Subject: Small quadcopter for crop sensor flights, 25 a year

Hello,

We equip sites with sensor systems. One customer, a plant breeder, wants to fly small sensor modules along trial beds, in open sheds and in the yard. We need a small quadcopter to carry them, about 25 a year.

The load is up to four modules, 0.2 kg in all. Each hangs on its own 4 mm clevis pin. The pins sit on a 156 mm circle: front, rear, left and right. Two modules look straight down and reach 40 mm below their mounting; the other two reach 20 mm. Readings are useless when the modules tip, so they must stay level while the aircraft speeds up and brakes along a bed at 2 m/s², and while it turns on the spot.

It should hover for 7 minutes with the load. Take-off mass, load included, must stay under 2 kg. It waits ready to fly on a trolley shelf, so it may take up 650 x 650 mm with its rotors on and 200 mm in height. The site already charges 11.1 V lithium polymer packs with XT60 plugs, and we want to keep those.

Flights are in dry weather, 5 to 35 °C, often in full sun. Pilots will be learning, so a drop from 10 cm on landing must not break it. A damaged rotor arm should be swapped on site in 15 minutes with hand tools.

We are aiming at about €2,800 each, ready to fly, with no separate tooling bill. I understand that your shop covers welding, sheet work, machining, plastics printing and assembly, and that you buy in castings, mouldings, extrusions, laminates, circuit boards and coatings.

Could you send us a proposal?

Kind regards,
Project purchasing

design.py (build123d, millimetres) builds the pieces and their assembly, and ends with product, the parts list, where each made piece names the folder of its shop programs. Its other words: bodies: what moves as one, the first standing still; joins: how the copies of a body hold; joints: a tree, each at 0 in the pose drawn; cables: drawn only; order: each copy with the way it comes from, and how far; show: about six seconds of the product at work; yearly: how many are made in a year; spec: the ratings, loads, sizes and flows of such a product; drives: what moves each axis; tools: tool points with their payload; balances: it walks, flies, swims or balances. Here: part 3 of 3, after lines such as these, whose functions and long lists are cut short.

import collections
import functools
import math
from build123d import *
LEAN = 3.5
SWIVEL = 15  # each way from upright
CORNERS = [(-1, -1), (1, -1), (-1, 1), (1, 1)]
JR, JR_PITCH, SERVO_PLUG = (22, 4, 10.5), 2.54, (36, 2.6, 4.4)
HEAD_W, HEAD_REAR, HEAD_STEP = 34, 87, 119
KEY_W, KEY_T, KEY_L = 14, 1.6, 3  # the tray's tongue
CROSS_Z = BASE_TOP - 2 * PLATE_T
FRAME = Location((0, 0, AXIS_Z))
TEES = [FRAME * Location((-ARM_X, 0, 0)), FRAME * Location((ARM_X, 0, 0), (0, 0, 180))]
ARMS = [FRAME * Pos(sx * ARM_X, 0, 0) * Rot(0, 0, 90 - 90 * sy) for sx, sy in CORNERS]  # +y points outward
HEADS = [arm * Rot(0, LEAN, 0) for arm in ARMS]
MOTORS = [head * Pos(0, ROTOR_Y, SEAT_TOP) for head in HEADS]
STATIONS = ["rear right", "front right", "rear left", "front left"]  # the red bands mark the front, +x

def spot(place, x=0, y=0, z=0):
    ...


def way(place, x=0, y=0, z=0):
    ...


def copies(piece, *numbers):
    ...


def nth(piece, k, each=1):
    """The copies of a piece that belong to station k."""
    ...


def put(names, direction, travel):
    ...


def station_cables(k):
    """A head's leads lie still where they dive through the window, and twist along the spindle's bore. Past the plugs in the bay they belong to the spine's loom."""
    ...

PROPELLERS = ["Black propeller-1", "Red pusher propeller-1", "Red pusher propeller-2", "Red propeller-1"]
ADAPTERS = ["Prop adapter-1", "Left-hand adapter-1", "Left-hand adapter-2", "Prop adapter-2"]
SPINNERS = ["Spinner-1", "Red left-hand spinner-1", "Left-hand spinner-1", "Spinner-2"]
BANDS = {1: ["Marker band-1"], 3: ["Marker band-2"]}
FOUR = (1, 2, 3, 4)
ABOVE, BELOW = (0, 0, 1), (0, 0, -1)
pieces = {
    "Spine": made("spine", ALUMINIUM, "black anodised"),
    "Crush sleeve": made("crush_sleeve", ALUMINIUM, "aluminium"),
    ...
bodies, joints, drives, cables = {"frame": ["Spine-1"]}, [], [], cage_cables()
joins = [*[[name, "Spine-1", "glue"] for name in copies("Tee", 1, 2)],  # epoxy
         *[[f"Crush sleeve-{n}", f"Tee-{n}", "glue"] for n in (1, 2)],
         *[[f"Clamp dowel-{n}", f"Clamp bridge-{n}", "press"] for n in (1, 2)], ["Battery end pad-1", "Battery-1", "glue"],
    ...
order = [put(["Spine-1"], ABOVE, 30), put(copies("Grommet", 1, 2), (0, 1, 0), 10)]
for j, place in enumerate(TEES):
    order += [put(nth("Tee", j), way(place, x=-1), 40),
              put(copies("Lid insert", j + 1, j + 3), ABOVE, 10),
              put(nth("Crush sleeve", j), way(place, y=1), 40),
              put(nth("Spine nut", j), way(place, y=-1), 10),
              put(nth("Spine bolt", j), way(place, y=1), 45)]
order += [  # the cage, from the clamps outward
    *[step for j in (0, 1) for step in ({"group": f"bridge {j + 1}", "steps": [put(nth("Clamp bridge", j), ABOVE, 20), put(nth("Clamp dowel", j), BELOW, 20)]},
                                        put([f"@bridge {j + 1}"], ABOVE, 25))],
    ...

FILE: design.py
for k, station in enumerate(STATIONS):
    head_body, rotor_body = f"{station} head", f"{station} rotor"
    out, back, up, down = way(ARMS[k], y=1), way(ARMS[k], y=-1), way(HEADS[k], z=1), way(HEADS[k], z=-1)
    (neck_name,), (spindle_name,), (head_name,), (tray_name,) = (nth(piece, k) for piece in ("Neck", "Spindle", "Head", "Controller tray"))
    outers, inners, ties, limiters = nth("Bearing outer ring", k, 2), nth("Bearing inner ring", k, 2), nth("Controller tie", k, 2), nth("Limiter", k, 4)
    tee_name, arm_plugs = f"Tee-{k % 2 + 1}", nth("Arm supply plug", k) + nth("Arm throttle plug", k)
    stator = nth("Motor base", k) + nth("Motor stator", k) + nth("Motor bearing", k, 2)
    bell = nth("Motor bell", k) + nth("Motor cap", k)
    esc = nth("Speed controller", k) + nth("Controller sleeve", k) + nth("Controller capacitor", k)
    bodies[head_body] = [spindle_name, head_name, tray_name, *inners, *stator, *esc, *ties, *BANDS.get(k, []), *nth("Head screw", k, 2), *nth("Motor screw", k, 4),
                         *limiters, *[name for piece in ("Servo output", "Circlip", "Window edging", "Tray insert", "Tray screw") for name in nth(piece, k)]]
    bodies[rotor_body] = [*bell, ADAPTERS[k], *nth("Adapter screw", k, 3), PROPELLERS[k], SPINNERS[k]]
    joints += [{"name": f"{station} swivel", "type": "hinge", "on": "frame", "moves": head_body, "at": list(spot(ARMS[k], y=HEAD_REAR)), "axis": out,
                "range": [-SWIVEL - LEAN, SWIVEL - LEAN]},
               {"name": rotor_body, "type": "hinge", "on": head_body, "moves": rotor_body, "at": list(spot(MOTORS[k])), "axis": up}]
    drives += [{"joint": f"{station} swivel", "by": nth("Servo case", k) + nth("Servo output", k), "rated": 0.09, "peak": 0.26, "speed": 180},
               {"joint": rotor_body, "by": nth("Motor base", k) + nth("Motor cap", k), "rated": 0.1, "peak": 0.15, "speed": 8500 * 6}]
    joins += [*[[ring, neck_name, "press"] for ring in outers],  # a light press: shoulders and circlip hold the rings endwise
              [neck_name, tee_name, "press"], [spindle_name, head_name, "press"], *[[name, head_name, "press"] for name in limiters],
              [*nth("Circlip", k), spindle_name, "snap"], [*nth("Window edging", k), spindle_name, "glue"],
              *[[name, tee_name, "glue"] for name in arm_plugs],  # by their socket halves
              [*nth("Lid insert", k), tee_name, "press"], [*nth("Tray insert", k), head_name, "press"],  # knurled and melted in
              *[[name, other, "tie"] for name in ties for other in (tray_name, esc[1])], *[[name, head_name, "glue"] for name in BANDS.get(k, [])]]
    cables += station_cables(k)
    # An arm is built on the bench, where the controller's leads are pushed through the spindle, out of its window, and given their plugs.
    order += [{"group": f"{station} arm", "steps": [
                  put([head_name], ABOVE, 40), put(nth("Tray insert", k), down, 10), put(limiters, down, 20), put([spindle_name], back, 35),
                  *[put([name], way(HEADS[k], x=s), 18) for name, s in zip(nth("Head screw", k, 2), (-1, 1))],
                  {"group": f"{station} cartridge", "steps": [put([neck_name], ABOVE, 30), put([outers[0], inners[0]], back, 12), put([outers[1], inners[1]], out, 12)]},
                  put([f"@{station} cartridge"], back, 70), put(nth("Circlip", k), back, 22), {"put": nth("Window edging", k), "in_place": "wound"},
                  put(stator + bell, up, 25), put(nth("Motor screw", k, 4), down, 25), *[{"put": [name], "in_place": "wound"} for name in BANDS.get(k, [])],
                  put([ADAPTERS[k]], up, 10), put(nth("Adapter screw", k, 3), up, 28),
                  {"put": [tray_name], "path": [way(HEADS[k], y=KEY_L + 0.5), way(HEADS[k], z=-25)]}, put(nth("Tray screw", k), down, 15),
                  put(esc, down, 15), {"put": ties, "in_place": "tied"}]},
              put([f"@{station} arm"], out, 40),
              *[put([name], way(ARMS[k], x=s), 15) for name, s in zip(nth("Neck screw", k, 2), (-1, 1))],
              put(arm_plugs, ABOVE, 35)]

for j, place in enumerate(TEES):  # the lids go on last: their servos are plugged in, and the horns drop into the spindles' slots
    servos = [step for k in (j, j + 2) for step in (put(nth("Servo case", k) + nth("Servo output", k), way(ARMS[k], y=1), 50),
                                                    put(nth("Servo screw", k, 2), way(ARMS[k], y=1), 20))]
    order += [{"put": copies("Servo plug", j + 1, j + 3), "path": [way(place, x=-JR[0]), (0, 0, 25)]},
              {"group": f"servo lid {j + 1}", "steps": [put(nth("Tee lid", j), ABOVE, 30), *servos]},
              put([f"@servo lid {j + 1}"], ABOVE, 35)]

order += [put(copies("Lid screw", *FOUR), ABOVE, 15),
          put(["Battery tray-1"], BELOW, 15),
          {"group": "outriggers", "steps": [put(["Outrigger cross-1"], ABOVE, 10), put(copies("Outrigger screw", *FOUR), ABOVE, 12),
                                            put(copies("Foot", 5, 6, 7, 8), BELOW, 12)]},
          put(["@outriggers"], BELOW, 15), put(copies("Foot", *FOUR), BELOW, 12),
          put(["Payload pin-1"], ABOVE, 18), put(["Pin clip-1"], (1, 0, 0), 15),
          put(["Battery-1", "Battery end pad-1"], (1, 0, 0), 130),
          {"put": copies("Green band", 1, 2) + copies("Red band", 1, 2), "in_place": "wound"},  # closed bands, stretched over the ends
          *[put([name], way(HEADS[k], z=1), 25) for k in range(4) for name in (PROPELLERS[k], SPINNERS[k])],
          put(["Battery plug-1"], (0, 1, 0), 25)]


def flight(turns, tilts):
    """Rotors after so many turns, heads at these angles from upright toward +x."""
    return {**{f"{station} rotor": 360 * turns * sx * sy for station, (sx, sy) in zip(STATIONS, CORNERS)},
            **{f"{station} swivel": tilt * sy - LEAN for station, (sx, sy), tilt in zip(STATIONS, CORNERS, tilts)}}


product = {
    "name": "H-frame quadcopter with swivelling rotor heads",
    "yearly": 25,
    "pieces": pieces,
    "bodies": bodies,
    "joins": joins,
    "joints": joints,
    "drives": drives,
    "tools": [{"on": "Cross plate-1", "at": list(spot(FRAME, z=CROSS_Z)), "payload_kg": 0.2}],
    "balances": True,
    # Rails. 11.1 V, 30 A at most in steady flight and, with the throttle capped, 58 A for seconds: battery, 12 AWG, XT60, power board; from there through a 20 A fuse and an XT30 each,
    #   18 AWG pairs through the spine, an XT30 in the tee, and the spindle to the 30 A speed controllers (15 A peak: 0.15 N m, 10 N); each motor's own three leads.
    #   As in every such craft, the pack has no protection circuit and no main fuse, which would stop all rotors at once. Only copper lies ahead of the five fuses,
    #   and the controllers' cut-off keeps the pack from running flat.
    # 6 V, 3 A: step-down converter on the power board, behind a 4 A fuse that both converters and their capacitors share, servo feed connector,
    #   a 2 mm track on the flight board; a three-core lead to each servo (0.7 A at stall), with a JR plug in the tee.
    # 5 V, 3 A: second converter, supply connector, flight board; on to the telemetry radio by its own pair.
    # 3.3 V, 0.8 A: regulator on the flight board, for its processor, the sensor board (four-core lead) and the receiver (three-core lead).
    # Signals: eight timer outputs, each through 220 ohm and with its own ground core, to the servos and controllers (a PicoBlade plug in the tee);
    #   a serial line each to receiver and radio (ribbon); battery voltage by the servo feed; USB for setting up, with a TVS array at its socket.
    # Stop: the XT60 plug cuts all power. Arming, the throttle's cap, and disarming by the transmitter, past 25 degrees of lean, on loss of signal
    #   and by the watchdog are left to the firmware.
    "cables": cables,
    "order": order,
    "show": [{"move": flight(2, [0] * 4), "seconds": 1, "steady": True},  # spin up and hover
             {"move": flight(6, [SWIVEL] * 4), "seconds": 1.3, "steady": True},  # forward with a level body
             {"move": flight(11, [-SWIVEL] * 4), "seconds": 1.6, "steady": True},  # brake and back
             {"move": flight(15, [SWIVEL, SWIVEL, -SWIVEL, -SWIVEL]), "seconds": 1.3, "steady": True},  # turn on the spot
             {"move": flight(18, [-LEAN, -LEAN, LEAN, LEAN]), "seconds": 1, "steady": True}],
    "spec": {"grams": 1500,
             "volts": 11.1, "watts": 645, "run_hours": 0.12,
             "loads": [{"on": f"Motor base-{k + 1}", "newtons": 10, "way": way(HEADS[k], z=1), "at": list(spot(MOTORS[k]))} for k in range(4)]},
}
